**Kick-off: musical metal toy robot**

Our gift-shop and toy customers want a small desk robot that feels like metal in the hand, can be posed by hand, and plays a sound and lights its eyes when someone touches the top of its head. It also has to earn its place on the desk as a phone stand. We plan 200,000 a year.

Targets:
- Standing height no more than 135 mm; mass with cells no more than 160 g.
- Head, arms, elbows, hands, legs and feet are all set by hand and stay put, with no oiling or adjustment in use. The head turns round without limit and tilts at least 12° each way. Elbows bend at least 60°. Legs swing forward at least 70°, so that it sits.
- Standing, it holds 50 g in each hand at any reach.
- Seated, it carries a 180 g phone, which leans on each hand with up to 0.5 N.
- It runs at 4.5 V on LR44 cells, 11.6 mm across. Those on sale are 5.0 to 5.4 mm high. A set must survive a year of standby.
- A parent can silence it without opening it.
- Indoor use, ages six and up. EN 71-1 and IEC 62115 apply: the cells may be reached only with a tool, and any screw that frees them must stay with its cover.

Factory cost, without packing, should be no more than 4.00 US dollars.

The maker is a toy factory with hand assembly lines. Its operators have screwdrivers and simple presses but no time to fit or adjust joints, and nothing may be soldered once the main assemblies meet. The tooling budget won't pay for separate left and right tools where one can serve both sides.

# The design

## What standing, sitting and holding ask

A 50 g weight pulls with 0.49 N. The arm reaches at most 49 mm from shoulder to the hand's load point, so a level arm puts 0.49 × 49 = 24 N mm on the shoulder. The phone's 0.5 N push gives nearly the same.

With both arms forward, the two ankles share 0.98 × 49 = 48 N mm. I expect the figure to weigh about 144 g. The common centre of mass then moves 100 × 49 / 244 = 20 mm forward. The soles reach about 25 mm in front of the ankles, so it stands. Sideways, the same 20 mm stays within their 12.5 + 10.3 = 22.8 mm. Behind, they reach only about 9 mm, so it tips if both loaded arms are stretched back. So the leaflet in the box shows that reach with the torso leaning 45° forward at the hips. Head, torso and loaded arms, about 59, 13 and 20 mm above the hips, then bring the centre of mass (40 × 59 + 44 × 13 + 108 × 20) × sin 45° / 244 = 15 mm forward, to about 5 mm behind the ankles.

The height adds up from the joints: 19 mm sole to ankle, 19 to hip, 37.3 to neck, 21.8 to the head's middle and 25.2 to the crown, or 122.3 mm.

## Metal low down, circuit in the head

| Choice | Alternative | Why it loses |
|---|---|---|
| ABS head, zinc torso and boots | Zinc head | About 7,500 mm² of 1 mm zinc weighs 50 g, against 12 g for 1.5 mm ABS. The toy would weigh about 182 g, and metal would screen a touch sensor. |
| Whole circuit in the head | Cells in the torso | A 16.2 mm row fits the 19.6 mm between the shoulder cups, but its wires would wind up in a neck that turns without limit. |
| Soft cups round hard balls | Hard ball in hard socket | A hard fit grips over a few hundredths of a millimetre, so a 0.05 mm size error makes it lock or rattle. |
| Hinged ankles | Ball ankles | A ball lets the boot roll sideways under load. The hinge's price is that soles rest on their edges when the legs are spread. |
| Same arm pieces and ear cover on both sides | Left and right versions | More tools for no function; the cost aim rules them out. |

## Joints that need no fitting

Neck, shoulders and hips use one size of ball, 8.5 mm, in TPU cups 10.8 mm across. Only a band inside the rim squeezes the ball, by 0.15 mm a side. The cup's wall is 1.15 mm thick, so size errors change the grip gradually. One round cup serves neck and shoulders. The hips' cups have a wider band, a slot for the leg and a key that keeps the slot in front.

At shoulders and hips the zinc closes to a 7.75 mm lip outside the ball. The soft cup provides friction and the metal keeps the ball in.

The elbow is a 6.5 mm ball that snaps through a 6 mm mouth. Slots divide the forearm's nose into jaws, which give 0.25 mm each. The hand's split peg snaps into the other end. A soft plug between ball and peg presses on both and brakes them, so one piece serves two joints.

| Joint | Torque needed, N mm | Grip, estimated, N mm |
|---|---|---|
| Neck, head held level | 0.39 N × 21.8 = 9 | 28 sideways, 40 nodding |
| Shoulder | 25 with the arm's own weight | 60 |
| Elbow | 0.49 × 32 = 16 | 20 to 45 |
| Hip | 24 | 80 |
| Ankle | 24 | 60 |

All grips need testing. The elbow has the least in hand; if it sags once its plug has relaxed, the plug must be longer.

## An arm that can hang

A shoulder tilts only 30° before its stem meets the mouth. I bend the upper arm by 50°, so that tilt and twist together bring the forearm to 80° from sideways with the elbow still straight.

The stem is 4.8 mm and solid at the mouth. Its section modulus is π × 4.8³ / 32 = 10.9 mm³. With acetal yielding near 65 MPa and the hand about 45 mm from the lip, an arm forced against its stop yields at 65 × 10.9 / 45 = 16 N. A thicker stem would need a wider mouth, which would leave less lip round the ball.

## Sitting, and boots that brake

The torso front has an arch 5.6 mm wide at each hip, through which the leg swings 80° forward.

Each leg ends in a drum, 16 mm across and 6.2 wide, between the boot's cheeks. It turns on a 6.6 mm hub. Two O-rings with 2 mm cord lie in 9.7 mm glands, which leave them (9.7 − 6.6) / 2 = 1.55 mm, a squeeze of 22%. The ankle screw passes through the hub and clamps boot half to boot half, so tightening it doesn't change the friction.

## Touch, sound and cells

A copper foil under the crown senses a hand through the plastic, so the crown needs no moving piece. The board stands upright behind the visor. Two flat-top LEDs light a milky film behind the eye mask. A 20 mm speaker sits behind slots in the rear shell, and a button beside it works a switch that the voice chip reads. The chip's program silences the toy at one press and lets it sound again at the next.

Three LR44 cells in series give 4.5 V. Three short cells make the row 1.2 mm shorter, which two sprung contacts take up at 0.6 mm each. The chips sleep between sounds; at an estimated 5 µA, a year takes 0.005 × 8,760 = 44 mAh, under half of a typical cell.

The cell door hooks in at one end. At the other, an M2 screw enters a brass insert. Its shank is relieved above the thread, and a washer keeps it in the door.

The wires to cells and speaker end in one keyed plug, and the foil's in another. The slack in the first lets a finger reach its socket between the open shells.

## Materials and processes at 200,000 a year

| Pieces | Material | Process and what it asks |
|---|---|---|
| Torso halves, four boot halves | Zinc, painted | Hot-chamber die casting; walls about 1 mm, draft, seats masked from paint |
| Helmet shells, ear covers, visor frame, door, button, forearms | ABS | Injection moulding; helmet wall 1.5 mm |
| Visor lens | Smoked PC | Injection moulding, polished |
| Neck post, upper arms, hands, leg links | Acetal | Injection moulding; slides core the thick balls and the hand's palm |
| Cups and arm plugs | TPU | Injection moulding |
| Eye mask and diffuser | PET film | Die cutting |
| Touch foil | Copper | Blanked from strip |
| Cell contacts | Spring steel, nickel plated | Progressive stamping |
| Board | FR4 | Etched and populated |

Six castings a toy make 1.2 million a year, which suits zinc's fast cycle and sockets cast to size. Each boot has its trim outside and its screws inside, so as drawn they need four dies.

Bought parts are the speaker, switch, LEDs, sockets and plugs, cells, four O-rings, the door's insert and washer, and 13 screws, besides wire and the board's chips, which aren't drawn.

## Assembly and service

1. Fit lens, frame, foil, eye films and board in the front shell, and plug in the foil's wire.
2. Fit insert, button, speaker and contacts in the rear shell, and solder its leads.
3. Press on the ear covers, lay in the neck post with its cup, plug in the leads and drive four screws.
4. Snap the arms together. Close each boot round its leg's drum with two screws. Snap on the cups.
5. Lay limbs and head in the torso front, add the back and drive two screws.
6. Add cells and door.

Cells are changed through the door. Every shell opens with a screwdriver.

## Check against the brief

| Target | Verdict |
|---|---|
| Height 135 mm | Met: 122.3 mm upright |
| Mass 160 g | Met by estimate: 144 g (head 40, torso 44, arms 8, legs 4, boots 48), which I specify as nominal; to be weighed |
| Head turns freely, tilts 12° | Met: no wire crosses the neck; 15° |
| Elbow 60°, leg 70° forward | Met: 70° and 80° |
| Poses stay, no adjustment | To be tested, also for wear |
| 50 g in each hand | Missed upright with both arms stretched back, where it tips; balance there with the torso leaning forward to be tested. This stays open until the heels reach over 20 mm back or the buyer agrees to that pose. Balance met in front and at the sides; elbow grip to be tested |
| Seated with 180 g phone | To be tested. The phone must stand on the boots, which take back its push. A standing figure bears only about 1.41 × 9 / 58 = 0.2 N of level push at its shoulders before it tips, so it is no phone stand |
| 4.5 V, cells 5.0 to 5.4 mm | Nominal voltage met; its sag at peaks of 125 mA to be tested, and so is contact force on short cells, since the contacts may take a set on long ones. Failing that, the peaks must be cut or the contacts reshaped |
| A year of standby | To be tested |
| Silenced from outside | Met in the layout: a button, on which the voice chip's program acts; to be tested |
| Cells behind a tool, screw retained | Met in the layout; EN 71-1 and IEC 62115 to be tested |
| No soldering between assemblies | Met: two plugs |
| One tool for both sides | Missed by the boots: two dies would do with equal trim on all halves and one boot's screws outside. Change this, or ask the buyer for four |
| Metal feel; sound and light at a touch | Zinc, foil, speaker and LEDs are drawn; to be tried on samples |
| 4.00 dollars | Not shown: castings, paint, bought parts and labour must be priced before release; hand-set joints, shared left and right pieces and zinc only where it is felt serve it |

Two more weak spots remain. A forced arm yields at about 16 N, so before release it needs a stronger plastic, or a thicker stem with a larger ball and mouth. The forearm's jaws strain by an estimated 3.2% as the elbow snaps in, which is past the 2 to 3% at which ABS usually yields. Before tooling, the mouth must widen or the forearm become acetal; that socket's size must then be tuned on the first mouldings.

design.py (build123d, millimetres) builds the pieces and their assembly, and ends with product, the parts list, where each made piece names the folder of its shop programs. Its other words: bodies: what moves as one, the first standing still; joins: how the copies of a body hold; joints: a tree, each at 0 in the pose drawn; holds_by: the pair that keeps a setting, or hand, or load; flexible: thin and springy; stops: copies that meet at the end of a range; followers: pushed along until they touch; cables: drawn only; order: each copy with the way it comes from, and how far; show: about six seconds of the product at work; yearly: how many are made in a year; spec: the ratings, loads, sizes and flows of such a product; turn: leaves its place by turning; drives: what moves each axis; tools: tool points with their payload. Part 1 of 2:

FILE: design.py
"""Musical metal toy robot a hand-posed figure with a touch-sensing helmet. Left is the robot's left, +x."""
import math
from functools import cache

from build123d import *


DRAFT = 1  # degrees, on mouldings and on the outside of castings other than the torso
RIB_DRAFT = 0.7
CORE_DRAFT = 2  # inside of castings, and the torso's outside
GAP = 0.02  # under a glued or screwed-down face
PLAY = 0.25  # across a spigot, peg or key that only locates
CRUSH, CRUSH_R = 0.05, 0.4  # how far a crush rib is flattened, so that a pair is 0.1 tight, and its radius
FAR = 32  # beyond the outside of any one piece
SIDES = (1, -1)

# Thread-forming screws of 2 mm
SCREW_D, SCREW_HEAD_D, SCREW_HEAD_H = 2, 3.8, 1.66
SCREW_L, SHORT_SCREW_L = 8, 6
PILOT_D, ZINC_PILOT_D, CLEAR_D, SINK_D = 1.7, 1.85, 2.2, 4.3  # pilots at their mouths
BOSS_D, SPIGOT_D, TUBE_D = 4.2, 3.8, 6.5  # the boss that a screw bites into, its end, and the tube round the screw's head
SCREW_SEAT, SPIGOT_H = 2.2, 0.8  # from the parting to the head; depth to which a boss enters its tube

# Head, about the middle of the ears. Rows: x, underside, crown, half depth
HEAD_ROWS = [(0, -26.5, 25.2, 22), (6, -26.3, 24.7, 21.8), (11.5, -25.4, 23.1, 20.9), (16, -23.1, 20.6, 19.2),
             (19.5, -19.5, 17.5, 16.7), (22.3, -14.8, 13.4, 13.2), (24.3, -9.6, 9, 9), (25.3, -4.9, 4.7, 4.7)]
HEAD_FULL = (2.8, 2.5)  # chin, crown
HELMET_WALL = 1.5
LIP_SET, LIP_H, LIP_PLAY = 0.95, 0.8, 0.1
HELMET_SCREWS = [(s * x, z) for x, z in ((9.5, 18.7), (10, -21.2)) for s in SIDES]
CHIN_ROWS = [(3.3, -25.4, -23.2, 11.5), (4.2, -26.3, -22, 14), (6.5, -26.7, -21, 15.8), (9.5, -26.4, -20.5, 15.6), (11.9, -25.6, -20.5, 14), (12.9, -24.3, -21.6, 11.2)]
JAW_ROWS = [(11.4, -25.3, -22.6, 5), (12.2, -25.7, -21.8, 7.2), (13.8, -25.4, -21, 8.4), (15.3, -24.5, -20.8, 7.6), (16.1, -23.3, -21.2, 5.2)]
EAR_SEAM = [(19.9, FAR), (19.9, -3), (19.5, -8), (18.2, -12.5), (16.7, -16.6), (16.8, -19), (18.4, -20.7), (21, -21.3)]  # x, z
NECK_DROP, NECK_D, NECK_TILT = 21.8, 5.6, 15
NECK_RIB_X, NECK_RIB_T, NECK_RIB_TOP = 3.7, 1, -15.7
NECK_RIB_PRESS = 0.1  # the ribs back the neck's seat only in places, so they stand this far into it

# Visor
VISOR_W, VISOR_TOP, VISOR_BOTTOM, VISOR_R = 34.4, 14.8, -3.9, 2.9  # at its corners
VISOR_BOW = (0.6, 0.4, 1.4)  # of its top, sides and bottom
FRAME_W, FRAME_PROUD, FRAME_SKIRT = 2.1, 0.3, 1
LENS_SET, LENS_T = 0.9, 1.2
VISOR_PLAY, VISOR_PAD, HOOD_T, HOOD_Y = 0.1, 1.3, 1.3, -10  # the hood round the window carries the eye mask
EYE_X, EYE_Z, EYE_W, EYE_H, MASK_T, DIFFUSER_T = 7.2, 5.2, 7.5, 6, 0.3, 0.2

# Ear cover
EAR_PROUD, EAR_WALL, EAR_PLAY, EAR_DRAFT = 0.5, 1.5, 0.1, 0.8
EAR_BOSS = [(0, 28.7), (2.2, 28.7), (2.4, 28.4), (3.4, 28.4), (3.6, 28.6), (6.3, 28.2), (8.6, 25.9), (8.7, 25.3), (10.3, 25.1), (10.8, 23)]  # r, x
EAR_HOLLOW = [(0, 27), (5.6, 26.8), (9.4, 22.5)]
BROW, CHEEK_PAD = (10.2, 14.8, 48, 1), (10.2, 16.6, 52, 0.5)  # inner and outer radius, half angle, height
EAR_BORDER_W, EAR_BORDER_H = 1.3, 0.25
EAR_PIPS, EAR_PIP_D, EAR_PIP_R, EAR_PIP_ARC = 8, 0.7, 12.8, (144, 40)  # the arc's start and span in degrees
EAR_TAB_W, EAR_TAB_T, EAR_PEG_X, EAR_PEG_D, EAR_PEG_TIP = 6, 1.6, 15.3, 3, -1.8
EAR_HOLE_D, EAR_NOTCH = 2.84, (EAR_TAB_T + 0.4, EAR_TAB_W + 0.4)  # the hole's narrow end: it is 0.07 tight on the tapered peg

# In the helmet
BOARD_Y, BOARD_T, BOARD_W, BOARD_TOP, BOARD_BOTTOM, BOARD_CORNER = -4, 1, 36, 13.5, -13, 3
BOARD_REST = 1.1  # how far a rib of each side wall reaches under the board
BOARD_SCREWS = [(s * 9, -9) for s in SIDES]
LED_D, LED_H, LED_PITCH, LED_HOLE = 3, 3.8, 2.54, 0.9
WIRE_D = 0.6  # 30 AWG
HARNESS_WAYS, HARNESS_Z, FOIL_WAYS, FOIL_SOCKET_Z = 4, 0.5, 2, 10.3  # the board's two sockets
CLIP_Z, CLIP_SLOT, CLIP_T, CLIP_W, CLIP_H = -6, 1.1, 1.1, 2, 2.4  # a fork that pinches the cells' two leads
FOIL_W, FOIL_L, FOIL_T, FOIL_Y, FOIL_Z, FOIL_SLOPE = 12, 8, 0.1, -6, 22.2, 9
SPEAKER_Y, SPEAKER_Z = 14.8, 7.5
SPEAKER_RING_T, SPEAKER_RING_H = 1.2, 2.2
SOUND_SLOTS, SOUND_SLOT_W, SOUND_PITCH = (8, 13, 14.5, 13, 8), 1.7, 3
SWITCH_TRAVEL, BUTTON_IDLE = 0.25, 0.4  # the plunger runs free before it meets the switch
BUTTON_X, BUTTON_Z, BUTTON_D, BUTTON_TOP, BUTTON_PLAY = 14, 7.5, 3.6, 21, 0.2
BUTTON_STEM_D, BUTTON_BORE, BUTTON_SHOULDER, BUTTON_GUIDE_Y = 4.4, 2.2, 16, 8
CELL_D, CELL_H, CELLS = 11.6, 5.4, 3  # IEC LR44
WELL_Z, WELL_W, WELL_FLOOR, WELL_WALL = -10.7, 12, 7, 1.3
CONTACT_T, CONTACT_W, CONTACT_H, CONTACT_R, CONTACT_GAP = 0.2, 10, 9.8, 1, 0.7
TONGUE_W, TONGUE_ROOT, TONGUE_RUN, TONGUE_TIP, TONGUE_RISE, TONGUE_RETURN = 5, 1, 6.8, 2.4, 9, 58
TIP_NOTCH_W, TIP_NOTCH_DEPTH, TIP_NOTCH_Y = 5.6, 1.4, 15.5  # the tongue's tip dips into the well's end, so that a cell meets only its ramp
TONGUE_PRESS, TONGUE_FREE = 0.1, 8  # mm and degrees further than it sits: 1.1 mm in all, enough for cells from 5 to 5.4 high
TAIL_W, TAIL_L, TAIL_ROOT, TAIL_FOLD, TAIL_SLOT, TAIL_EYE = 3, 4.4, 0.4, 80, 1, 1
SADDLE_T, SADDLE_W, SADDLE_H, SADDLE_SLOT, SADDLE_LEAD = 1.2, 2.6, 3.2, 0.35, 0.2  # a contact's plate stands in the slots behind two saddles
DOOR_T, DOOR_LEFT, DOOR_RIGHT, DOOR_W, DOOR_PLAY = 1.4, -14.2, 10.6, 13.2, 0.06  # the recess's draft widens the play to 0.2 at the door
DOOR_SCREW_X, DOOR_BOSS_D, DOOR_BOSS_Y, DOOR_SCREW_Y, DOOR_SCREW_L = 13.6, 6, 16.3, 17.5, 8
DOOR_THREAD_L, DOOR_SHANK_D = 3, 1.4  # captive screw: above its thread the shank is relieved
HOOK_W, HOOK_T, HOOK_Y, HOOK_REACH = 5, 1.1, 16.3, 1.1
INSERT_D, INSERT_L, INSERT_Y = 3, 3, 12.5  # the door screw's brass insert goes in from inside, so that the screw draws it against a shoulder
KEEPER_D, KEEPER_BORE, KEEPER_T = 4.5, 1.6, 0.4  # the washer that keeps the screw in the door
KEEPER_Y = DOOR_BOSS_Y - KEEPER_T
THREAD_ROOM_D = 2.3  # between insert and keeper, 0.4 longer than the thread, which backs out into it

# Bought speaker and switch
SPEAKER_D = 20  # outside diameter
SPEAKER_H = 4  # depth over all
SPEAKER_RIM = 1.6  # width of the gasket on the rim
SPEAKER_RIM_H = 0.5  # gasket thickness
SPEAKER_TRAY = 2  # basket depth, rim to floor
SPEAKER_FLOOR = 14.6  # diameter of the basket's floor
SPEAKER_CUP = 10  # magnet cup diameter
SPEAKER_VENT = 1.6  # vents in the floor
TACT_SWITCH_W = 6  # body, both ways
TACT_SWITCH_H = 4.3  # height of the button's top over the board
TACT_SWITCH_HB = 3.5  # height of the body over the board
TACT_SWITCH_BUTTON = 3.5  # button diameter
TACT_SWITCH_PY = 4.5  # terminals apart along y
TACT_SWITCH_LEG = 0.7  # terminal width
TACT_SWITCH_SPAN = 9  # width over the terminals

# Bought sockets and plugs, to the 1.25 mm PicoBlade sizes
PIN_PITCH, SOCKET_END, SOCKET_T, SOCKET_H, SOCKET_WALL, SOCKET_FLOOR, MATED_H = 1.25, 1.5, 3.7, 4.7, 0.6, 1.7, 5.7

# Torso, about the middle of the hips. Rows: z, half width, half depth
TORSO_ROWS = [(-4.6, 7.5, 4.5), (-3, 11.3, 7), (0, 13.8, 9.3), (4, 15, 11), (9, 15.9, 12.2), (14, 16.9, 12.7),
              (19, 17.4, 12.6), (23.5, 17, 11.9), (26.8, 15.2, 10.5), (29, 11.7, 8.4), (30.1, 7.4, 6), (30.8, 3.6, 3.4)]
TORSO_FULL = (2.4, 2.4)
ZINC_WALL = 1
HIP_X, HIP_DOME_R, HIP_DOME_AT = 12.5, 7.2, (0.5, 0.7)
HIP_ARCH_W, HIP_ARCH_TOP = 5.6, 1.6
HIP_CHEEK_R, HIP_CHEEK_Z = 7.8, -5.2  # the socket's inner cheek, which hangs below the belly
HIP_BACK = 36  # degrees that a leg swings back
SHOULDER_X, SHOULDER_Z, COLLAR_R, COLLAR_X = 15.2, 20.2, 6.4, 18.7
OPENING_R = 4.8  # of the shoulder and hip openings
NECK_Z = 37.3
NECK_KEY, NECK_KEY_Z = (8, 7, 1.6), 28.5
TORSO_SCREWS = [(0, 21.5), (0, 5)]
BREAST_EDGE = [(0, 9.7), (5.5, 9.9), (10, 11), (13.5, 13.2), (17, 17.5)]  # x, z
BREAST_H, BREAST_SHRINK, PLATE_H = 1.3, 0.94, 1
PLATE = [(5.9, 30.3), (4.3, 16.4)]
GRILLE, GRILLE_RIBS = [(3.8, 28.6), (3.6, 25), (1.9, 18.5)], 8
BELLY, BELLY_RIBS = [(4.8, 8.1), (7.1, 3.3), (3.5, 2.6)], 3
GROOVE_W, SLAT_H = 0.5, 0.4
STUDS = [(12.8, 22.3, 4.8, 0.9, 0.3), (10.8, 7.5, 5.2, 0.8, -0.5)]  # x, z, diameter, height, and the step up or down to its middle
STUD_MIDDLE_D = 2.6
PELVIS_EDGE, PELVIS_H = [(0, 1.5), (4.5, 1.8), (7.5, 2.6), (9.3, 3)], 0.4  # x, z

# Ball seats of neck, shoulders and hips
BALL_D, SEAT_D, SEAT_RIM = 8.5, 10.8, 0.8  # a seat is a cup that reaches so far past its ball's middle
BALL_FLAT, CORE_PIN_D, ELBOW_PIN_D, SHOULDER_CORE_PAST = 0.8, 2.1, 1.8, 1.2  # every ball is cored from its back
# Seats are TPU of 70 Shore A and squeeze their balls on a band only. A shoulder tilts at about 60 N mm, the neck at 40 and a hip at 80.
SEAT_SQUEEZE, SEAT_BAND, HIP_BAND, BAND_END, BAND_RAMP = 0.15, -4, -16, 8, 6  # mm a side; the band's ends in degrees from the ball's middle
SEAT_KEY_W, SEAT_KEY_TIP, SEAT_KEY_L, SEAT_KEY_R, POCKET_WALL = 2.4, 1.5, 4, 6.5, 1
SHOULDER_CRADLE, HIP_CRADLE = 1.5, 2.4  # how far behind the ball's middle the castings back a seat all round
MOUTH_TILT = 31  # the mouths of shoulders and hips narrow at this angle to a zinc lip of 7.75, which keeps the balls in

# Arm
ARM_D, ARM_STEM, ARM_BEND, ARM_BEND_R, ARM_REACH = 4.8, 5.5, 50, 5, 8.4
ARM_SLEEVE = [(3, 8.2), (3.35, 7.7), (3.45, 7.1), (3.3, 6.4), (3.1, 6), (3.3, 5.3), (3.25, 4.8), (2.25, 3.8)]  # r, distance from the elbow
ELBOW_BALL_D, ELBOW_NECK_D, ELBOW_MOUTH_D, ELBOW_BEND = 6.5, 4.5, 6, 70
# Three slots (width, end) part the elbow's socket into two stiff jaws, which spring over the ball and keep it in.
BACK_SLOT, INNER_SLOT, INNER_SLOT_D = (3, 2.2), (3.8, 3.5), 8
FRONT_SLOT = (5.4, 1.9)
PLUG_D, PLUG_L, PLUG_Z = 4.4, 6, 2.4  # free size; the elbow's ball and the hand's peg each press about 0.7 into it
FOREARM_L, FOREARM_WAIST = 15.5, 7.5
FOREARM = [(4, -3.5), (5.1, -1.9), (6.4, 0.8), (7.5, 4.2), (7.8, FOREARM_WAIST), (7.7, 11.5), (7.2, 14.9)]  # r, z
GUARD, GUARD_W = [(7.2, 0.4), (7.9, 3.2), (8.3, FOREARM_WAIST), (8.1, 11.5), (7.6, 13.8)], 5.6
PANEL, PANEL_W = [(7.9, 5), (8.15, FOREARM_WAIST), (8.05, 11.5), (7.8, 13.5)], 4.6
FLUTES, FLUTE_W, FLUTE_R, FLUTE_RISE = [(0.8, 3.8), (-0.8, 2.2)], 0.6, 5.6, 15  # on each cheek: x and end; the floor's radius at the elbow, and its angle
FOREARM_CORE = (3.6, 5.5, 6)  # inner and outer radius, floor
WRIST_D, WRIST_L, WRIST_PLAY, BARB_D, BARB_W, BARB_L, WRIST_SLIT = 4, 6, 0.2, 4.9, 3.4, 1.8, 1.2
WRIST_SLIT_TIP = 1.8  # the slit flares past the barb's shoulder, so that the prongs' tips don't meet before the barb is through
CUFF_D, CUFF_L, PALM_D, PALM_DEPTH = 12, 6.4, 8, 4.2
FINGER = [(0, 2, 3), (0.15, 6.4, 3), (0.9, 11.4, 2.9), (0.7, 16.2, 2.3)]
FINGER_ROOTS = [(4.2, 0, 0), (1.8, 3.7, 90), (1.8, -3.7, -90), (-4.2, 0, 180)]  # x, y, the way it bows: three fingers and the thumb
RIVET_D, RIVET_H, RIVET_Z = 1.9, 0.5, 3.9  # on the cuff's back and sides
KNUCKLE_D, KNUCKLE_W, FINGER_PLATE_W = 2.4, 2.1, 1.3

# Leg and boot, about the sole under the ankle
LEG_L, LEG_D, LEG_COLLAR = 19, 4.6, [(2.9, 6.5), (3.1, 9.3), (2.9, 10.3), (2.3, 10.7)]
ANKLE_Z, DRUM_D, DRUM_W = 19, 16, 6.2
HUB_D, HUB_PLAY, HUB_DRAFT = 6.6, 0.3, 0.7
RING_BORE, RING_CORD, GLAND_D, GLAND_DEPTH = 6.5, 2, 9.7, 2.5  # two dry O-rings, squeezed by 22%, brake each drum on its hub with about 60 N mm
GUIDE_RIBS, GUIDE_RIB_R = 3, 5.6  # round the hub: they keep the rings in and guide the drum
SOLE_T = 0.7
CHEEK_X = (DRUM_W + PLAY) / 2
FOOT = [(-25.5, -2), (-25.5, 2.5), (-25, 6.5), (-23, 9.9), (-19.5, 11.6), (-16, 12.7), (-12.6, 15), (-10, 17.2)]  # y, z along the seam
FOOT_ROWS = [(-1, 1), (2.5, 0.98), (5.4, 0.95), (7.7, 0.89), (9.3, 0.79), (10.3, 0.67), (10.7, 0.54)]  # x, and the size of that outline there
FOOT_MID, FOOT_END = -12, -4.5
BOOT_W, BOOT_LEAN = 20.6, 4.5  # at the sole; lean of its sides in degrees
SHAFT = [(-16.3, -2), (-9.8, 23.8), (7.9, 21), (9.5, -2)]  # y, z
SHAFT_R, HEEL_R, SHAFT_TOP_R, CHEEK_R = 2.8, 5, 1.5, 8.9
HEEL_SLOT_Z = 15  # the drum's slot is open behind down to here
STRAP_W, STRAP_Z, STRAP_H = 14.6, (16.2, 22.2), 0.5
BUCKLE_W, BUCKLE_L, BUCKLE_SHIFT, BUCKLE_H = 13.2, 4, 0.5, 0.25  # the raised field on the strap
CHEEK_RIM_W, CHEEK_RIM_H = 2, 0.3
TOE_RIBS, TOE_RIB_W, TOE_RIB_END = (3.9, 5.1, 6.2, 7.2), 1.3, -18.5
DISC_AT, DISC_D, DISC_H = (-1.6, 12.6), 11.2, 0.4
HEEL_TAG = (-1.2, 3.9, 6.4, 3)  # y, z, length, height
TOE_SCREW = (-14.3, 6.6)
HUB_JOINT_X, HUB_FLOOR = 2.2, 1.2  # the inner half's hub reaches right through the drum and meets the outer half's boss here

LEG_SWING = {1: 0, -1: 26}
FOOT_TURN = {1: -3, -1: -7}
NECK_POSE = (-2, 2, 12)
SHOULDER_POSE = {1: (1, -18, -26), -1: (20, 9, -140)}  # droop, forward, twist
ELBOW_POSE = {1: (-77, 20), -1: (20, 18)}  # twist, bend
WRIST_POSE = {1: 32, -1: -14}


def slope(degrees):
    return math.tan(math.radians(degrees))


def at_y(y):
    """A sketch plane with x to the right and z up; it extrudes forward."""
    return Plane.XZ.offset(-y)


def both_sides(points):
    return [*points, *((-x, z) for x, z in reversed(points) if x)]


def peg(start, end, d, draft=RIB_DRAFT):
    """A round boss or hole, d across at its start, that grows by the draft toward its end."""
    way = Vector(end) - Vector(start)
    return Solid.make_cone(d / 2, d / 2 + way.length * slope(draft), way.length, Plane(start, z_dir=way))


def pegs(places, y0, y1, d, draft=RIB_DRAFT):
    return [peg((x, y0, z), (x, y1, z), d, draft) for x, z in places]


def turned(points, plane=Plane.XY):
    """A solid of revolution about the plane's normal, from its outline (r, height)."""
    with BuildPart() as solid:
        with BuildSketch(Plane.XZ):
            with BuildLine():
                Polyline(*points, close=True)
            make_face()
        revolve(axis=Axis.Z)
    return plane * solid.part


def polar(r, degrees):
    return r * math.cos(math.radians(degrees)), r * math.sin(math.radians(degrees))


def crush_rib(start, end):
    """A thin round rib whose ends taper, so that it enters its pocket."""
    way = Vector(end) - Vector(start)
    lead, length = 2 * CRUSH_R, way.length
    return turned([(0, 0), (CRUSH_R / 4, 0), (CRUSH_R, lead), (CRUSH_R, length - lead), (CRUSH_R / 4, length), (0, length)], Plane(start, z_dir=way))


def dome(rows, plane, inset, full, draft):
    """Half of a smooth body, lofted along the plane's x through rows (x, from, to, height); it runs a little past the parting.
    full, on the side of from and of to: 2 gives elliptic sections, more gives squarer ones. inset: the same body so much further in."""
    middle, reach, sections = (rows[0][0] + rows[-1][0]) / 2, (rows[-1][0] - rows[0][0]) / 2, []
    for k, (x, low, high, top) in enumerate(rows):
        before, after = rows[max(k - 1, 0)], rows[min(k + 1, len(rows) - 1)]
        flare = math.atan2((after[2] - after[1] - before[2] + before[1]) / 2, after[0] - before[0])
        along = inset * (math.sin(flare) if 0 < k < len(rows) - 1 else math.copysign(1, middle - x))
        across, points = inset * math.cos(flare), []
        for turn in map(math.radians, range(-15, 196, 15)):
            power = full[math.cos(turn) > 0]
            r = (abs(math.cos(turn)) ** power + abs(math.sin(turn)) ** power) ** (-1 / power)
            z = (top - across) * r * math.sin(turn)
            y = ((high - low) / 2 - across - slope(draft) * z) * r * math.cos(turn)
            points.append((x + along - (x - middle) / reach * slope(draft) * z, (low + high) / 2 + y, z))
        arch = Edge.make_spline(points, parameters=list(range(len(points))))
        sections.append(plane * Wire([arch, Edge.make_line(points[-1], points[0])]))
    return Solid.make_loft(sections)


# ---------------------------------------------------------------- Head

@cache
def head_skin(inset=0.0, rear=False):
    rows = [(-x, *sizes) for x, *sizes in HEAD_ROWS[:0:-1]] + HEAD_ROWS
    half = dome(rows, Plane.XZ, inset, HEAD_FULL, DRAFT)
    return half.mirror(Plane.XZ) if rear else half


@cache
def whole_head(inset):
    front = head_skin(inset).split(Plane.XZ)
    return front.fuse(front.mirror(Plane.XZ))


@cache
def ear_zone(inset=0.0, draft=EAR_DRAFT):
    """All that lies beyond the left ear's seam; toward the front it leans in by the draft."""
    seam = [(x - inset, z) for x, z in EAR_SEAM]
    seam = seam[:6] + [(seam[5][0], -FAR)] if inset > 0 else [(x, z - inset) for x, z in seam] + [(FAR, seam[-1][1] - 1)]
    with BuildSketch(Plane.XZ) as outline:
        with BuildLine():
            Spline(seam[1:-1], tangents=[(0, -1), (0, -1) if inset > 0 else (1, -0.1)])
            Polyline(seam[-2], seam[-1], (FAR + 1, seam[-1][1]), (FAR + 1, FAR), seam[0], seam[1])
        make_face()
    along = Vector(-slope(draft), -1, -slope(0.7 * draft)) * FAR
    return Solid.extrude(Pos(-along) * outline.sketch.face(), 2 * along)


@cache
def helmet_body(inset=0.0, rear=False):
    half = head_skin(inset).cut(ear_zone(inset), ear_zone(inset).mirror(Plane.YZ))
    half = half if inset else half.split(Plane.XZ)
    return half.mirror(Plane.XZ) if rear else half


def helmet_rim(inset):
    return helmet_body(inset).split(Plane.XZ).faces().filter_by(Plane.XZ).sort_by(Axis.Y)[-1]


def visor_prism(grow, y=0, draft=0):
    """The visor's outline, grown all round, from y forward."""
    x, top, bottom = VISOR_W / 2 + grow, VISOR_TOP + grow, VISOR_BOTTOM - grow
    with BuildPart() as prism:
        with BuildSketch(at_y(y)) as outline:
            with BuildLine():
                SagittaArc((-x, top), (x, top), VISOR_BOW[0])
                SagittaArc((x, top), (x, bottom), VISOR_BOW[1])
                SagittaArc((x, bottom), (-x, bottom), VISOR_BOW[2])
                SagittaArc((-x, bottom), (-x, top), VISOR_BOW[1])
            make_face()
            fillet(outline.vertices(), max(VISOR_R + grow, VISOR_R / 2))
        extrude(amount=FAR, dir=(0, -1, 0), taper=-draft)
    return prism.part


NECK_SEAT = Pos(0, 0, -NECK_DROP) * Rot(0, 180, 0)


def seat_room(press=0.0):
    """Room for a seat, and beyond its rim for the bare ball."""
    r, ball, shoulder = SEAT_D / 2 - press, BALL_D / 2 + GAP, 14
    with BuildPart() as room:
        with BuildSketch(Plane.YZ):
            with BuildLine():
                CenterArc((0, 0), r, -90, 90)
                Polyline((r, 0), (r, SEAT_RIM + GAP), polar(ball, shoulder))
                CenterArc((0, 0), ball, shoulder, 90 - shoulder)
                Line((0, ball), (0, -r))
            make_face()
        revolve(axis=Axis.Z)
    return room.part


def neck_ribs(way):
    """An arch of ribs that cradles the neck's seat, on a pad whose lip keeps the ball in"""
    with BuildPart() as ribs:
        with BuildSketch(Plane.XZ):
            with Locations((0, NECK_RIB_TOP)):
                with GridLocations(NECK_RIB_X, 0, 3, 1):
                    Rectangle(NECK_RIB_T, FAR / 2, align=(Align.CENTER, Align.MAX))
                Rectangle(2 * NECK_RIB_X, NECK_RIB_T, align=(Align.CENTER, Align.MAX))
            with Locations((0, -NECK_DROP - SEAT_RIM - PLAY)):
                Rectangle(SEAT_D, FAR / 2, align=(Align.CENTER, Align.MAX))
        extrude(amount=-way * FAR, taper=-RIB_DRAFT)
    return ribs.part


def helmet_openings():
    """The neck's socket and mouth, and the notches for the ears' tabs."""
    mouth = NECK_D / 2 / math.cos(math.radians(NECK_TILT)) + 0.1
    with BuildPart() as openings:
        add([NECK_SEAT * seat_room(NECK_RIB_PRESS), peg((0, 0, -NECK_DROP), (0, 0, -FAR), 2 * mouth, NECK_TILT)])
        with Locations(*[(s * EAR_SEAM[1][0], 0, 0) for s in SIDES]):
            Box(HELMET_WALL * 3, *EAR_NOTCH)
    return openings.part


FOIL_AT = Pos(0, FOIL_Y, FOIL_Z) * Rot(FOIL_SLOPE, 0, 0)
VISOR_FLOOR = LENS_SET + LENS_T
MASK_SIZE = (VISOR_W + 2 * (HOOD_T - FRAME_W), VISOR_TOP - VISOR_BOTTOM + 2 * (HOOD_T - FRAME_W) + 1, VISOR_R)


def make_helmet_front():
    with BuildPart() as room:
        add(helmet_body(HELMET_WALL))
        split(bisect_by=Plane(FOIL_AT), keep=Keep.BOTTOM)  # flat for the touch foil
        add(visor_prism(VISOR_PAD, HOOD_Y + VISOR_PAD, RIB_DRAFT) - head_skin(VISOR_FLOOR + VISOR_PAD), mode=Mode.SUBTRACT)
        add(visor_prism(HOOD_T - FRAME_W, HOOD_Y, RIB_DRAFT), mode=Mode.SUBTRACT)
        with BuildSketch(at_y(HOOD_Y)):
            with Locations((0, EYE_Z)):
                RectangleRounded(*(size + 0.4 for size in MASK_SIZE))
        extrude(amount=-2 * VISOR_PAD)
        add(pegs(HELMET_SCREWS, 0, -FAR, BOSS_D) + pegs(BOARD_SCREWS, BOARD_Y, -FAR, BOSS_D), mode=Mode.SUBTRACT)
        add(neck_ribs(-1), mode=Mode.SUBTRACT)
        with BuildSketch(at_y(BOARD_Y)):
            with Locations(*[(s * (BOARD_W / 2 + BOARD_REST), BUTTON_Z) for s in SIDES]):
                Rectangle(4 * BOARD_REST, BOARD_REST)
        extrude(amount=FAR / 2, taper=-RIB_DRAFT, mode=Mode.SUBTRACT)
    pads = [dome(rows, Plane.XZ, 0, (4.5, 3), DRAFT).split(Plane.XZ) for rows in (CHIN_ROWS, JAW_ROWS)]
    with BuildPart() as shell:
        add(helmet_body())
        for pad in pads:
            add([pad, pad.mirror(Plane.YZ)])
        extrude(helmet_rim(LIP_SET), LIP_H, dir=(0, 1, 0))
        add(room.part, mode=Mode.SUBTRACT)
        add(pegs(HELMET_SCREWS, 0, SPIGOT_H, SPIGOT_D, -DRAFT))
        add(visor_prism(VISOR_PLAY, HOOD_Y + 2, RIB_DRAFT) - head_skin(VISOR_FLOOR), mode=Mode.SUBTRACT)
        add(visor_prism(-FRAME_W, HOOD_Y + 1, RIB_DRAFT), mode=Mode.SUBTRACT)
        add(pegs(HELMET_SCREWS, LIP_H, -SCREW_L, PILOT_D, -RIB_DRAFT), mode=Mode.SUBTRACT)
        add(pegs(BOARD_SCREWS, BOARD_Y, BOARD_Y - 2 * SHORT_SCREW_L, PILOT_D, -RIB_DRAFT), mode=Mode.SUBTRACT)
        add(helmet_openings(), mode=Mode.SUBTRACT)
    return shell.part


def tongue_path():
    """The middle line of a contact's tongue, (up the plate, out from the wall), and how far its crest stands out."""
    rise, back, r = math.radians(TONGUE_RISE), math.radians(TONGUE_RISE - TONGUE_RETURN), CONTACT_R + CONTACT_T / 2
    a = Vector(TONGUE_ROOT, CONTACT_T / 2)
    b = a + Vector(math.sin(rise), 1 - math.cos(rise)) * r
    c = b + Vector(math.cos(rise), math.sin(rise)) * TONGUE_RUN
    d = c + Vector(math.sin(rise) - math.sin(back), math.cos(back) - math.cos(rise)) * r
    return [a, b, c, d, d + Vector(math.cos(back), math.sin(back)) * TONGUE_TIP], c.Y + r * (1 - math.cos(rise)) + CONTACT_T / 2


WELL_L = CELLS * CELL_H + 2 * (tongue_path()[1] - TONGUE_PRESS)
CELL_Y = WELL_FLOOR + CELL_D / 2
DOOR_SCREW_AT = [(DOOR_SCREW_X, WELL_Z)]


def well_prism(grow, y):
    """The cell well's outline, grown all round, from y to the back."""
    with BuildPart() as prism:
        with BuildSketch(at_y(y)):
            with Locations((0, WELL_Z)):
                RectangleRounded(WELL_L + 2 * grow, WELL_W + 2 * grow, 0.6 + grow)
        extrude(amount=-FAR, taper=-RIB_DRAFT)
    return prism.part


def door_prism(grow, draft=0):
    with BuildPart() as prism:
        with BuildSketch(at_y(WELL_FLOOR)):
            with Locations(((DOOR_LEFT + DOOR_RIGHT) / 2, WELL_Z)):
                RectangleRounded(DOOR_RIGHT - DOOR_LEFT + 2 * grow, DOOR_W + 2 * grow, 1.2 + grow)
            with Locations((DOOR_SCREW_X - DOOR_BOSS_D / 2, WELL_Z)):
                SlotCenterToCenter(DOOR_BOSS_D, DOOR_BOSS_D + 1.2 + 2 * grow)
        extrude(amount=-FAR, taper=-draft)
    return prism.part


def tip_notches():
    with BuildPart() as notches:
        with BuildSketch(at_y(TIP_NOTCH_Y)):
            with Locations((-TIP_NOTCH_DEPTH / 4, WELL_Z)):  # at the hook's end it runs on into the hook's slot
                Rectangle(WELL_L + 2.5 * TIP_NOTCH_DEPTH, TIP_NOTCH_W)
        extrude(amount=-FAR / 4, taper=-RIB_DRAFT)
    return notches.part


def contact_saddles():
    """In the four corners of the well's floor, clear of the cells: they keep the contacts upright while the cells are out."""
    x, r = WELL_L / 2 - SADDLE_SLOT, CELL_D / 2 + PLAY
    with BuildPart() as saddles:
        with BuildSketch(at_y(WELL_FLOOR)):
            with Locations((0, WELL_Z)):
                with GridLocations(2 * x - SADDLE_T, WELL_W - SADDLE_W + WELL_WALL / 2, 2, 2):
                    Rectangle(SADDLE_T, SADDLE_W + WELL_WALL / 2)
        extrude(amount=-SADDLE_H, taper=RIB_DRAFT)
        cells = [(0, -x), (r + SADDLE_LEAD, -x), (r, SADDLE_LEAD - x), (r, x - SADDLE_LEAD), (r + SADDLE_LEAD, x), (0, x)]
        add(Pos(0, CELL_Y, WELL_Z) * turned(cells, Plane.YZ), mode=Mode.SUBTRACT)
    return saddles.part


def make_helmet_rear():
    """With the cell well, the leads' clip, the speaker's seat and the button's guide"""
    speaker, button = [(0, SPEAKER_Z)], [(BUTTON_X, BUTTON_Z)]
    ears = [(s * EAR_PEG_X, 0) for s in SIDES]
    with BuildPart() as room:
        add(helmet_body(HELMET_WALL, True))
        add(pegs(HELMET_SCREWS, 0, FAR, TUBE_D), mode=Mode.SUBTRACT)
        add(neck_ribs(1), mode=Mode.SUBTRACT)
        add(well_prism(WELL_WALL, WELL_FLOOR - WELL_WALL), mode=Mode.SUBTRACT)
        add(door_prism(1.1, DRAFT) - head_skin(2 * DOOR_T, True), mode=Mode.SUBTRACT)
        add(pegs(DOOR_SCREW_AT, INSERT_Y - INSERT_L - 0.5, FAR, DOOR_BOSS_D + 2.4, DRAFT), mode=Mode.SUBTRACT)
        with BuildSketch(at_y(WELL_FLOOR - WELL_WALL - CLIP_H)):
            with Locations(*[(s * (CLIP_SLOT + CLIP_T) / 2, CLIP_Z) for s in SIDES]):
                RectangleRounded(CLIP_T, CLIP_W, 0.4)
        extrude(amount=-CLIP_H - WELL_WALL / 2, taper=-RIB_DRAFT, mode=Mode.SUBTRACT)
        ring = pegs(speaker, SPEAKER_Y - SPEAKER_RING_H, FAR, SPEAKER_D + 0.2 + 2 * SPEAKER_RING_T, 1.5)[0]
        add(ring.cut(*pegs(speaker, 0, FAR, SPEAKER_D - 2 * SPEAKER_RIM + 1, -1.5)), mode=Mode.SUBTRACT)
        add(pegs(button, BUTTON_GUIDE_Y, FAR, BUTTON_STEM_D + 2.8, DRAFT), mode=Mode.SUBTRACT)
        add(pegs(ears, EAR_TAB_T / 2 + 0.15, FAR, EAR_PEG_D + 0.6), mode=Mode.SUBTRACT)
        with BuildSketch(at_y(EAR_TAB_T)):
            with Locations(*[(s * (EAR_PEG_X + 3), 0) for s in SIDES]):
                Rectangle(6, 1)
        extrude(amount=-FAR, taper=-RIB_DRAFT, mode=Mode.SUBTRACT)
        with BuildSketch(at_y(WELL_FLOOR - WELL_WALL + 0.2)):  # ties the well to the lower tubes
            with Locations(*[(x, z + TUBE_D / 2) for x, z in HELMET_SCREWS[2:]]):
                RectangleRounded(TUBE_D - 0.9, 2 * WELL_WALL + 1, 0.5)
        extrude(amount=-FAR, taper=-DRAFT, mode=Mode.SUBTRACT)
        with BuildSketch(at_y(BUTTON_GUIDE_Y + 0.5)):  # ties the guide to the side wall
            with Locations((BUTTON_X + BUTTON_STEM_D, BUTTON_Z)):
                Rectangle(BUTTON_STEM_D, BUTTON_D)
        extrude(amount=-FAR, taper=-DRAFT, mode=Mode.SUBTRACT)
    with BuildPart() as shell:
        add(helmet_body(0, True))
        extrude(helmet_rim(LIP_SET - LIP_PLAY), LIP_H + LIP_PLAY, dir=(0, 1, 0), mode=Mode.SUBTRACT)
        add(room.part, mode=Mode.SUBTRACT)
        add(pegs(HELMET_SCREWS, LIP_H + LIP_PLAY, 0, BOSS_D + 1.2, -DRAFT))
        add(pegs(HELMET_SCREWS, SPIGOT_H, -1, SPIGOT_D + PLAY, DRAFT), mode=Mode.SUBTRACT)
        add(pegs(HELMET_SCREWS, SCREW_SEAT, FAR, SINK_D) + pegs(HELMET_SCREWS, 0, SCREW_SEAT, CLEAR_D), mode=Mode.SUBTRACT)
        add(pegs(ears, EAR_TAB_T, EAR_PEG_TIP, EAR_PEG_D, -DRAFT))
        add(helmet_openings(), mode=Mode.SUBTRACT)
        # speaker and button
        add(pegs(speaker, SPEAKER_Y, SPEAKER_Y - SPEAKER_RING_H - 0.1, SPEAKER_D + 0.2), mode=Mode.SUBTRACT)
        with BuildSketch(at_y(SPEAKER_Y)):
            for k, length in enumerate(SOUND_SLOTS):
                with Locations((0, SPEAKER_Z + (k - len(SOUND_SLOTS) // 2) * SOUND_PITCH)):
                    SlotOverall(length, SOUND_SLOT_W)
        extrude(amount=-FAR / 4, taper=DRAFT, mode=Mode.SUBTRACT)
        add(pegs(button, BUTTON_SHOULDER, BUTTON_GUIDE_Y - 1, BUTTON_STEM_D + 2 * BUTTON_PLAY), mode=Mode.SUBTRACT)
        add(pegs(button, BUTTON_SHOULDER, FAR, BUTTON_D + 2 * BUTTON_PLAY), mode=Mode.SUBTRACT)
        # cell well, with the slots for the contacts' tails and tips and for the door's hook
        add(well_prism(0, WELL_FLOOR), mode=Mode.SUBTRACT)
        add(contact_saddles())
        add(door_prism(DOOR_PLAY, RIB_DRAFT) - head_skin(DOOR_T, True), mode=Mode.SUBTRACT)
        with Locations(*[(s * (WELL_L - TAIL_SLOT) / 2, WELL_FLOOR - WELL_WALL / 2, WELL_Z) for s in SIDES]):
            Box(TAIL_SLOT, WELL_WALL, TAIL_W + 2 * PLAY, mode=Mode.SUBTRACT)
        add(tip_notches(), mode=Mode.SUBTRACT)
        with Locations((DOOR_LEFT - 0.25, HOOK_Y, WELL_Z)):
            Box(3 * HOOK_T, FAR / 4, HOOK_W + 0.6, align=(Align.MIN, Align.CENTER, Align.CENTER), mode=Mode.SUBTRACT)
            Box(2 * HOOK_REACH + 0.3, FAR / 8, HOOK_W + 0.6, align=(Align.CENTER, Align.MAX, Align.CENTER), mode=Mode.SUBTRACT)
        add(pegs(DOOR_SCREW_AT, KEEPER_Y, FAR, DOOR_BOSS_D + 0.3) + pegs(DOOR_SCREW_AT, INSERT_Y, KEEPER_Y, THREAD_ROOM_D), mode=Mode.SUBTRACT)
        add(pegs(DOOR_SCREW_AT, INSERT_Y, INSERT_Y - 2 * INSERT_L, INSERT_D - CRUSH, 0.5), mode=Mode.SUBTRACT)
    return shell.part


def ear_sector(inner, outer, half_angle, height, up):
    with BuildPart() as sector:
        with BuildSketch(Plane.YZ):
            Circle(outer)
            Circle(inner, mode=Mode.SUBTRACT)
            Polygon((0, 0), (up * FAR * slope(half_angle), up * FAR), (-up * FAR * slope(half_angle), up * FAR), align=None, mode=Mode.INTERSECT)
        extrude(amount=FAR)
        add(whole_head(-EAR_PROUD - height), mode=Mode.INTERSECT)
    return sector.part


def ear_pips():
    with BuildPart() as pips:
        with BuildSketch(Plane.YZ):
            with PolarLocations(EAR_PIP_R, EAR_PIPS, *EAR_PIP_ARC, endpoint=True):
                Circle(EAR_PIP_D / 2)
        extrude(amount=FAR)
        add(whole_head(-EAR_PROUD - EAR_BORDER_H), mode=Mode.INTERSECT)
    return pips.part


EAR_AXIS = Plane.YZ.rotated((20, 0, 0))


def make_ear_cover():
    with BuildPart() as ear:
        add(whole_head(-EAR_PROUD))
        add(whole_head(-EAR_PROUD - EAR_BORDER_H) - ear_zone(-EAR_PLAY - EAR_BORDER_W, 0))
        add([ear_sector(*BROW, 1), ear_sector(*CHEEK_PAD, -1), ear_pips()])
        add(turned([*EAR_BOSS, (0, EAR_BOSS[-1][1])], EAR_AXIS))
        add(ear_zone(-EAR_PLAY, 0), mode=Mode.INTERSECT)
        add(whole_head(EAR_WALL - EAR_PROUD), mode=Mode.SUBTRACT)
        add(turned([*EAR_HOLLOW, (0, EAR_HOLLOW[-1][1])], EAR_AXIS), mode=Mode.SUBTRACT)
        with BuildSketch(Plane.YZ.offset(EAR_PEG_X - EAR_PEG_D)):  # the tab that the shells trap
            RectangleRounded(EAR_TAB_T - 0.2, EAR_TAB_W - 0.2, 0.3)
        extrude(amount=EAR_HOLLOW[0][1] + 0.3 - EAR_PEG_X + EAR_PEG_D, taper=-RIB_DRAFT)
        y, z = (size / 2 + CRUSH - CRUSH_R for size in EAR_NOTCH)  # six ribs, which the shells' notch crushes
        for at in [(s * y, t * EAR_TAB_W / 3) for s in SIDES for t in SIDES] + [(0, s * z) for s in SIDES]:
            add(crush_rib((EAR_PEG_X + EAR_PEG_D / 2, *at), (EAR_HOLLOW[0][1] + 1, *at)))
        add(pegs([(EAR_PEG_X, 0)], -EAR_TAB_T, EAR_TAB_T, EAR_HOLE_D), mode=Mode.SUBTRACT)
    return ear.part


def make_visor_frame():
    with BuildPart() as frame:
        add(visor_prism(0) & head_skin(-FRAME_PROUD))
        add(head_skin(VISOR_FLOOR - GAP), mode=Mode.SUBTRACT)
        add(visor_prism(-FRAME_SKIRT) & head_skin(LENS_SET - VISOR_PLAY), mode=Mode.SUBTRACT)  # rebate for the lens
        add(visor_prism(-FRAME_W), mode=Mode.SUBTRACT)
    return frame.part


def make_visor_lens():
    with BuildPart() as lens:
        add(visor_prism(-FRAME_SKIRT - VISOR_PLAY) & head_skin(LENS_SET))
        add(head_skin(VISOR_FLOOR - GAP), mode=Mode.SUBTRACT)
    return lens.part


def make_eye_mask():
    """Black film with two eyes, stuck on the hood behind the lens"""
    with BuildPart() as mask:
        with BuildSketch():
            RectangleRounded(*MASK_SIZE)
            with Locations(*[(s * EYE_X, 0) for s in SIDES]):
                SlotOverall(EYE_W, EYE_H, mode=Mode.SUBTRACT)
        extrude(amount=MASK_T)
    return mask.part


def make_eye_diffuser():
    """Milky film, stuck on the mask's back: the LEDs light it evenly behind both eyes"""
    with BuildPart() as film:
        with BuildSketch():
            RectangleRounded(*MASK_SIZE)
        extrude(amount=DIFFUSER_T)
    return film.part


def make_touch_foil():
    """The electrode under the crown"""
    with BuildPart() as foil:
        with BuildSketch():
            RectangleRounded(FOIL_W, FOIL_L, 1)
        extrude(amount=FOIL_T)
    return foil.part


BOARD_OUTLINE = both_sides([(BOARD_W / 2 - 1, BOARD_TOP), (BOARD_W / 2, BOARD_TOP - 1), (BOARD_W / 2, BOARD_BOTTOM + 2 * BOARD_CORNER), (BOARD_W / 2 - BOARD_CORNER, BOARD_BOTTOM)])


def make_board():
    """Its parts face the rear, so its x is the head's -x"""
    with BuildPart() as board:
        with BuildSketch():
            Polygon(*reversed(BOARD_OUTLINE), align=None)
            with Locations(*BOARD_SCREWS):
                Circle(CLEAR_D / 2, mode=Mode.SUBTRACT)
            with Locations(*[(s * EYE_X + t * LED_PITCH / 2, EYE_Z) for s in SIDES for t in SIDES]):
                Circle(LED_HOLE / 2, mode=Mode.SUBTRACT)
        extrude(amount=BOARD_T)
    return board.part


BUTTON_Y = BOARD_Y + BOARD_T + TACT_SWITCH_H + BUTTON_IDLE


def make_button():
    """A cap on a hollow plunger that reaches the switch on the board"""
    shoulder, top = BUTTON_SHOULDER - BUTTON_Y, BUTTON_TOP - BUTTON_Y
    with BuildPart() as button:
        add(peg((0, 0, shoulder), (0, 0, 0), BUTTON_STEM_D, -RIB_DRAFT))
        add(peg((0, 0, shoulder), (0, 0, top), BUTTON_D, -DRAFT))
        fillet(button.edges().sort_by(Axis.Z)[-1], 0.8)
        add(peg((0, 0, 0), (0, 0, shoulder - 1), BUTTON_BORE, -RIB_DRAFT), mode=Mode.SUBTRACT)
    return button.part


def make_cell_door():
    """Hooked under the shell at one end and screwed at the other"""
    with BuildPart() as under:
        add(pegs(DOOR_SCREW_AT, DOOR_BOSS_Y, FAR, DOOR_BOSS_D))
        with Locations((DOOR_LEFT + 0.1, HOOK_Y - 0.15 - HOOK_T, WELL_Z)):
            Box(HOOK_T, FAR / 4, HOOK_W, align=(Align.MIN, Align.MIN, Align.CENTER))
            Box(HOOK_REACH + 0.1, HOOK_T, HOOK_W, align=(Align.MAX, Align.MIN, Align.CENTER))
        with Locations((0, CELL_Y + CELL_D / 2 + PLAY, WELL_Z)):  # keeps the cells down
            Box(CELLS * CELL_H - 2, FAR / 4, 1, align=(Align.CENTER, Align.MIN, Align.CENTER))
        add(head_skin(DOOR_T / 2, True), mode=Mode.INTERSECT)
    with BuildPart() as door:
        add(door_prism(0) & head_skin(0, True))
        add(head_skin(DOOR_T - GAP, True), mode=Mode.SUBTRACT)
        add(under.part)
        add(pegs(DOOR_SCREW_AT, DOOR_SCREW_Y, FAR, SINK_D) + pegs(DOOR_SCREW_AT, DOOR_BOSS_Y, DOOR_SCREW_Y, CLEAR_D), mode=Mode.SUBTRACT)
    return door.part


def tail_end(fold):
    """Where a contact's tail runs straight again beyond its fold, and how much of it is left there."""
    at = Pos(-TAIL_ROOT, 0, CONTACT_R + CONTACT_T) * Rot(0, fold, 0) * Pos(0, 0, -CONTACT_R - CONTACT_T)
    return at, TAIL_L - TAIL_ROOT - math.radians(fold) * (CONTACT_R + CONTACT_T / 2)


def contact(fold):
    """A plate against the well's end, a sprung tongue, and a tail that is folded over under the floor and takes the wire"""
    a, b, c, d, e = tongue_path()[0]
    end, left = tail_end(fold)
    with BuildPart() as strip:
        with BuildSketch():
            Rectangle(CONTACT_H, CONTACT_W, align=(Align.MIN, Align.CENTER))
            Rectangle(TAIL_ROOT, TAIL_W, align=(Align.MAX, Align.CENTER))
            with Locations((TONGUE_ROOT, 0)):
                Rectangle(CONTACT_H, TONGUE_W + 2 * CONTACT_GAP, align=(Align.MIN, Align.CENTER), mode=Mode.SUBTRACT)
        extrude(amount=CONTACT_T)
        if fold:
            revolve(strip.faces().sort_by(Axis.X)[0], Axis((-TAIL_ROOT, 0, CONTACT_R + CONTACT_T), (0, 1, 0)), fold)
        with BuildSketch(Plane(end)):
            Rectangle(left, TAIL_W, align=(Align.MAX, Align.CENTER))
            with Locations((TAIL_EYE - left, 0)):
                Circle(TAIL_EYE / 2, mode=Mode.SUBTRACT)
        extrude(amount=CONTACT_T)
        with BuildSketch(Plane.XZ):
            with BuildLine():
                root = TangentArc(a, b, tangent=(1, 0))
                Line(b, c)
                TangentArc(c, d, tangent=root % 1)
                Line(d, e)
            trace(line_width=CONTACT_T)
        extrude(amount=TONGUE_W / 2, both=True)
    return strip.part


def make_cell_contact():
    return contact(TAIL_FOLD)


# ---------------------------------------------------------------- Torso

@cache
def torso_skin(inset=0.0):
    rows = [(z, -half, half, deep) for z, half, deep in TORSO_ROWS]
    return dome(rows, Plane((0, 0, 0), x_dir=(0, 0, 1), z_dir=(0, -1, 0)), inset, TORSO_FULL, CORE_DRAFT)


SHOULDERS = {s: Pos(s * SHOULDER_X, 0, SHOULDER_Z) * Rot(0, s * 90, 0) for s in SIDES}  # z runs out through the mouth
HIPS = {s: Pos(s * HIP_X, 0, 0) * Rot(0, 180, 0) for s in SIDES}
SOCKETS = [*SHOULDERS.values(), *HIPS.values()]
PELVIS_FLOOR = Plane((0, 0, TORSO_ROWS[0][0] + 0.1), z_dir=(0, slope(CORE_DRAFT), 1))


def relief(outline, height, shrink=1, inset=0.0):
    """An outline on the chest, filled up to the skin as shifted forward by the height; a shrunk skin fades out at the sides."""
    with BuildPart() as raised:
        extrude(Plane.XZ.offset(2) * outline, FAR, dir=(0, -1, 0))
        add(Pos(0, -height, 0) * torso_skin(inset).scale(shrink, about=(0, 0, BREAST_EDGE[0][1])), mode=Mode.INTERSECT)
    return raised.part


def slats(points, count):
    """A panel's outline, parted into level slats."""
    top, bottom = points[0][1], points[-1][1]
    with BuildSketch() as panel:
        Polygon(*reversed(both_sides(points)), align=None)
        with Locations((0, (top + bottom) / 2)):
            with GridLocations(0, (top - bottom) / count, 1, count - 1):
                Rectangle(FAR, GROOVE_W, mode=Mode.SUBTRACT)
    return panel.sketch


def seat_ribs(cradle, width):
    """A block that backs the seat's band all round and carries the lip, and a rib of that width behind the seat's crown."""
    with BuildPart() as ribs:
        with BuildSketch(at_y(0.5)):
            with Locations((0, -SEAT_D / 2 - 0.2)):
                RectangleRounded(width, POCKET_WALL, 0.3)
            with Locations((0, -cradle)):
                RectangleRounded(SEAT_D + 2 * POCKET_WALL, SEAT_D, 0.6, align=(Align.CENTER, Align.MIN))
        extrude(amount=FAR / 2, taper=-1.5)
    return ribs.part


def seat_key(grow=0.0):
    """On a hip seat's crown; it tapers both ways, so that each casting finds it."""
    w, tip, length = (size / 2 + grow for size in (SEAT_KEY_W, SEAT_KEY_TIP, SEAT_KEY_L))
    with BuildPart() as key:
        with BuildSketch(Plane.XY.offset(-BALL_D / 2 - GAP)):
            Polygon(*both_sides([(tip, -length), (w, 0), (tip, length)]), align=None)
        extrude(amount=BALL_D / 2 - SEAT_KEY_R - 4 * grow)
    return key.part


def socket_mouth():
    """From the lip, a cone on which the stem stops; then the opening."""
    throat = ARM_D / 2 / math.cos(math.radians(MOUTH_TILT))
    return turned([(0, 0), (throat, 0), (OPENING_R, (OPENING_R - throat) / slope(MOUTH_TILT)), (OPENING_R + 0.4, SEAT_D), (0, SEAT_D)]).rotate(Axis.Z, 90)


def hip_dome(s, inset=0.0):
    return Pos(s * (HIP_X + HIP_DOME_AT[0]), 0, HIP_DOME_AT[1]) * Rot(0, 15, 90) * Solid.make_sphere(HIP_DOME_R - inset)


def hip_cheek():
    """Inboard of the left hip's arch."""
    with BuildPart() as cheek:
        with Locations((HIP_X, 0, 0)):
            Sphere(HIP_CHEEK_R, rotation=(0, 90, 0))
        split(bisect_by=Plane.YZ.offset(HIP_X - HIP_ARCH_W / 2 - 0.1), keep=Keep.BOTTOM)
        split(bisect_by=Plane.XZ)
        split(bisect_by=Plane.XY.offset(HIP_CHEEK_Z))
    return cheek.part

def torso_half(boss_d, *hollows):
    """What both castings share, as the front one lies."""
    with BuildPart() as room:
        add([torso_skin(ZINC_WALL), *hollows])
        add([hip_dome(s, ZINC_WALL).split(Plane((0, 0, HIP_CRADLE - 0.3), z_dir=(0, slope(CORE_DRAFT), 1))) for s in SIDES])
        add([at * seat_ribs(SHOULDER_CRADLE, SEAT_KEY_W) for at in SHOULDERS.values()], mode=Mode.SUBTRACT)
        add([at * seat_ribs(HIP_CRADLE, SEAT_KEY_W + 2 * POCKET_WALL) for at in HIPS.values()], mode=Mode.SUBTRACT)
        add(pegs(TORSO_SCREWS, SPIGOT_H, -FAR / 2, boss_d, 1.5), mode=Mode.SUBTRACT)
        with BuildSketch(at_y(1)):
            with Locations((0, NECK_KEY_Z + 1)):
                RectangleRounded(NECK_KEY[0] + 2 * POCKET_WALL, NECK_KEY[2] + 2 * POCKET_WALL + 2, 0.6)
        extrude(amount=FAR / 2, taper=-CORE_DRAFT, mode=Mode.SUBTRACT)
    lip = COLLAR_X - SHOULDER_X
    collar = [(0, -4), (COLLAR_R + 0.2, -4), (COLLAR_R, lip - 0.7), (COLLAR_R - 0.5, lip - 0.15), (OPENING_R - 1, lip + 0.15), (0, lip + 0.15)]
    with BuildPart() as half:
        add(torso_skin())
        for s in SIDES:
            add([SHOULDERS[s] * Rot(0, 0, 90) * turned(collar), hip_dome(s)])
        split(bisect_by=Plane.XZ)
        split(bisect_by=PELVIS_FLOOR)
        add([hip_cheek(), hip_cheek().mirror(Plane.YZ)])
    with BuildPart() as openings:
        add([at * seat_room() for at in SOCKETS] + [at * socket_mouth() for at in SOCKETS])
        add([at * seat_key(0.05) for at in HIPS.values()])
        with Locations((0, 0, NECK_KEY_Z)):
            Box(*(size + PLAY for size in NECK_KEY))
            Cylinder((NECK_D - CRUSH) / 2, FAR / 4, align=(Align.CENTER, Align.CENTER, Align.MIN), rotation=(0, 0, 90))
    return half.part, room.part, openings.part


def hip_arches():
    with BuildPart() as arches:
        with BuildSketch(at_y(-1)):
            with Locations(*[(s * HIP_X, HIP_ARCH_TOP - FAR / 4) for s in SIDES]):
                SlotOverall(FAR / 2, HIP_ARCH_W, rotation=90)
        extrude(amount=FAR / 2)
    return arches.part


def hip_notches(grow=0.0):
    """Room for the legs as they swing back, in the back casting laid like the front one."""
    return [at * Rot(HIP_BACK, 0, 0) * peg((0, 0, 0), (0, 0, SEAT_D), LEG_D + 0.5 + grow, 3) for at in HIPS.values()]


def chest_field(edge, far):
    """All that lies between a curved edge and the height far."""
    with BuildSketch() as field:
        with BuildLine():
            points = both_sides(edge[::-1])
            Spline(points)
            Polyline(points[-1], (points[-1][0], far), (points[0][0], far), points[0])
        make_face()
    return field.sketch


def disc(x, z, d):
    return Pos(x, z) * Face(Wire.make_circle(d / 2))


def make_torso_front():
    breast = chest_field(BREAST_EDGE, FAR)
    with BuildSketch() as plate:
        Polygon(*reversed(both_sides(PLATE)), align=None)
        fillet(plate.vertices(), 1)
    half, room, openings = torso_half(BOSS_D, relief(Pos(0, 1.2 * ZINC_WALL) * breast, BREAST_H, BREAST_SHRINK, 1.05 * ZINC_WALL))  # the wall follows the breast
    with BuildPart() as front:
        add(half)
        add(relief(breast, BREAST_H, BREAST_SHRINK))
        add(relief(plate.sketch, PLATE_H))
        add(relief(chest_field(PELVIS_EDGE, -FAR), PELVIS_H).split(PELVIS_FLOOR.offset(PELVIS_H)))
        for x, z, d, height, step in STUDS:
            add([relief(disc(s * x, z, d) - disc(s * x, z, STUD_MIDDLE_D), height) for s in SIDES])
            add([relief(disc(s * x, z, STUD_MIDDLE_D + GAP), height + step) for s in SIDES])
        add([relief(slats(GRILLE, GRILLE_RIBS), PLATE_H + SLAT_H), relief(slats(BELLY, BELLY_RIBS), SLAT_H)])
        add(room, mode=Mode.SUBTRACT)
        add(openings, mode=Mode.SUBTRACT)
        add(hip_arches(), mode=Mode.SUBTRACT)
        add(pegs(TORSO_SCREWS, 0, SPIGOT_H, SPIGOT_D, -CORE_DRAFT))
        add(pegs(TORSO_SCREWS, SPIGOT_H, SCREW_SEAT - SCREW_L - 0.7, ZINC_PILOT_D, -DRAFT), mode=Mode.SUBTRACT)
    return front.part


def make_torso_back():
    """Plain, with two sunken screws"""
    half, room, openings = torso_half(TUBE_D - 0.2)
    with BuildPart() as back:
        add(half)
        add(room, mode=Mode.SUBTRACT)
        add(openings, mode=Mode.SUBTRACT)
        add(hip_notches(), mode=Mode.SUBTRACT)
        add(pegs(TORSO_SCREWS, -SPIGOT_H, 1, SPIGOT_D + PLAY, CORE_DRAFT), mode=Mode.SUBTRACT)
        add(pegs(TORSO_SCREWS, -SCREW_SEAT, -FAR, SINK_D, CORE_DRAFT) + pegs(TORSO_SCREWS, 0, -SCREW_SEAT, CLEAR_D, CORE_DRAFT), mode=Mode.SUBTRACT)
        mirror(about=Plane.XZ, mode=Mode.REPLACE)
    return back.part


def seat(band):
    """A soft cup that snaps onto its ball before the limb is laid in; only the band inside its rim squeezes the ball."""
    r, ball, grip = SEAT_D / 2, BALL_D / 2, BALL_D / 2 - SEAT_SQUEEZE
    with BuildPart() as cup:
        with BuildSketch(Plane.YZ):
            with BuildLine():
                CenterArc((0, 0), r, -90, 90)
                Polyline((r, 0), (r, SEAT_RIM), (ball + 0.15, SEAT_RIM + 0.15), polar(grip, BAND_END))
                CenterArc((0, 0), grip, band, BAND_END - band)
                Line(polar(grip, band), polar(ball, band - BAND_RAMP))
                CenterArc((0, 0), ball, -90, 90 + band - BAND_RAMP)
                Line((0, -ball), (0, -r))
            make_face()
        revolve(axis=Axis.Z)
    return cup.part


def make_ball_seat():
    """For neck and shoulders; it is round, so it lies either way"""
    return seat(SEAT_BAND)


def leg_slot():
    with BuildPart() as slot:
        with BuildSketch(Plane.XZ):
            with Locations((0, FAR / 4 - HIP_ARCH_TOP - 0.2)):
                SlotOverall(FAR / 2, LEG_D + 0.6, rotation=90)
        extrude(amount=SEAT_D / 2 + 1)
    return slot.part


def make_hip_seat():
    """With a wider band, a slot in which the leg swings up, and a key that keeps the slot in front"""
    with BuildPart() as cup:
        add([seat(HIP_BAND), seat_key()])
        add(leg_slot(), mode=Mode.SUBTRACT)
    return cup.part


NECK_CORE = peg((0, 0, BALL_D / 2), (0, 0, NECK_KEY_Z - NECK_Z + 1), CORE_PIN_D, -RIB_DRAFT)


def make_neck_post():
    """With the head's ball on top. The castings pinch its stem and crush ribs on all six faces of its key, so that it has no play"""
    x, y, z = ((size + PLAY) / 2 + CRUSH - CRUSH_R for size in NECK_KEY)
    across, along, foot = NECK_KEY[0] / 2 - 0.7, NECK_KEY[1] / 2 - 0.1, NECK_KEY_Z - NECK_Z
    with BuildPart() as post:
        Sphere(BALL_D / 2, rotation=(0, 0, 90))
        with Locations((0, 0, foot)):
            Cylinder(NECK_D / 2, -foot, align=(Align.CENTER, Align.CENTER, Align.MIN), rotation=(0, 0, 90))
            Box(*NECK_KEY)
        for s in SIDES:
            add([crush_rib((s * across, -along, foot + t * z), (s * across, along, foot + t * z)) for t in SIDES])
            add([crush_rib((s * x, -along, foot), (s * x, along, foot)), crush_rib((-across, s * y, foot), (across, s * y, foot))])
        split(bisect_by=Plane.XY.offset(BALL_D / 2 - BALL_FLAT), keep=Keep.BOTTOM)
        add(NECK_CORE, mode=Mode.SUBTRACT)
    return post.part


# ---------------------------------------------------------------- Arm

STEM = Plane.XY.rotated((0, -ARM_BEND, 0))  # about the shoulder ball; the arm's own z runs toward the elbow
ELBOW = STEM.location * Pos(ARM_BEND_R, 0, ARM_STEM) * Rot(0, ARM_BEND, 0) * Pos(-ARM_BEND_R, 0, ARM_REACH)
# The elbow's core lies on the neck's middle line, where it takes 3% of the strength in bending; the shoulder's ends in its ball, so that the stem is solid
ELBOW_CORE = ELBOW * peg((0, 0, ELBOW_BALL_D / 2), (0, 0, -ARM_REACH - ARM_BEND_R * slope(ARM_BEND / 2)), ELBOW_PIN_D, -RIB_DRAFT)
SHOULDER_CORE = peg((BALL_D / 2, 0, 0), (-SHOULDER_CORE_PAST, 0, 0), CORE_PIN_D, -RIB_DRAFT)
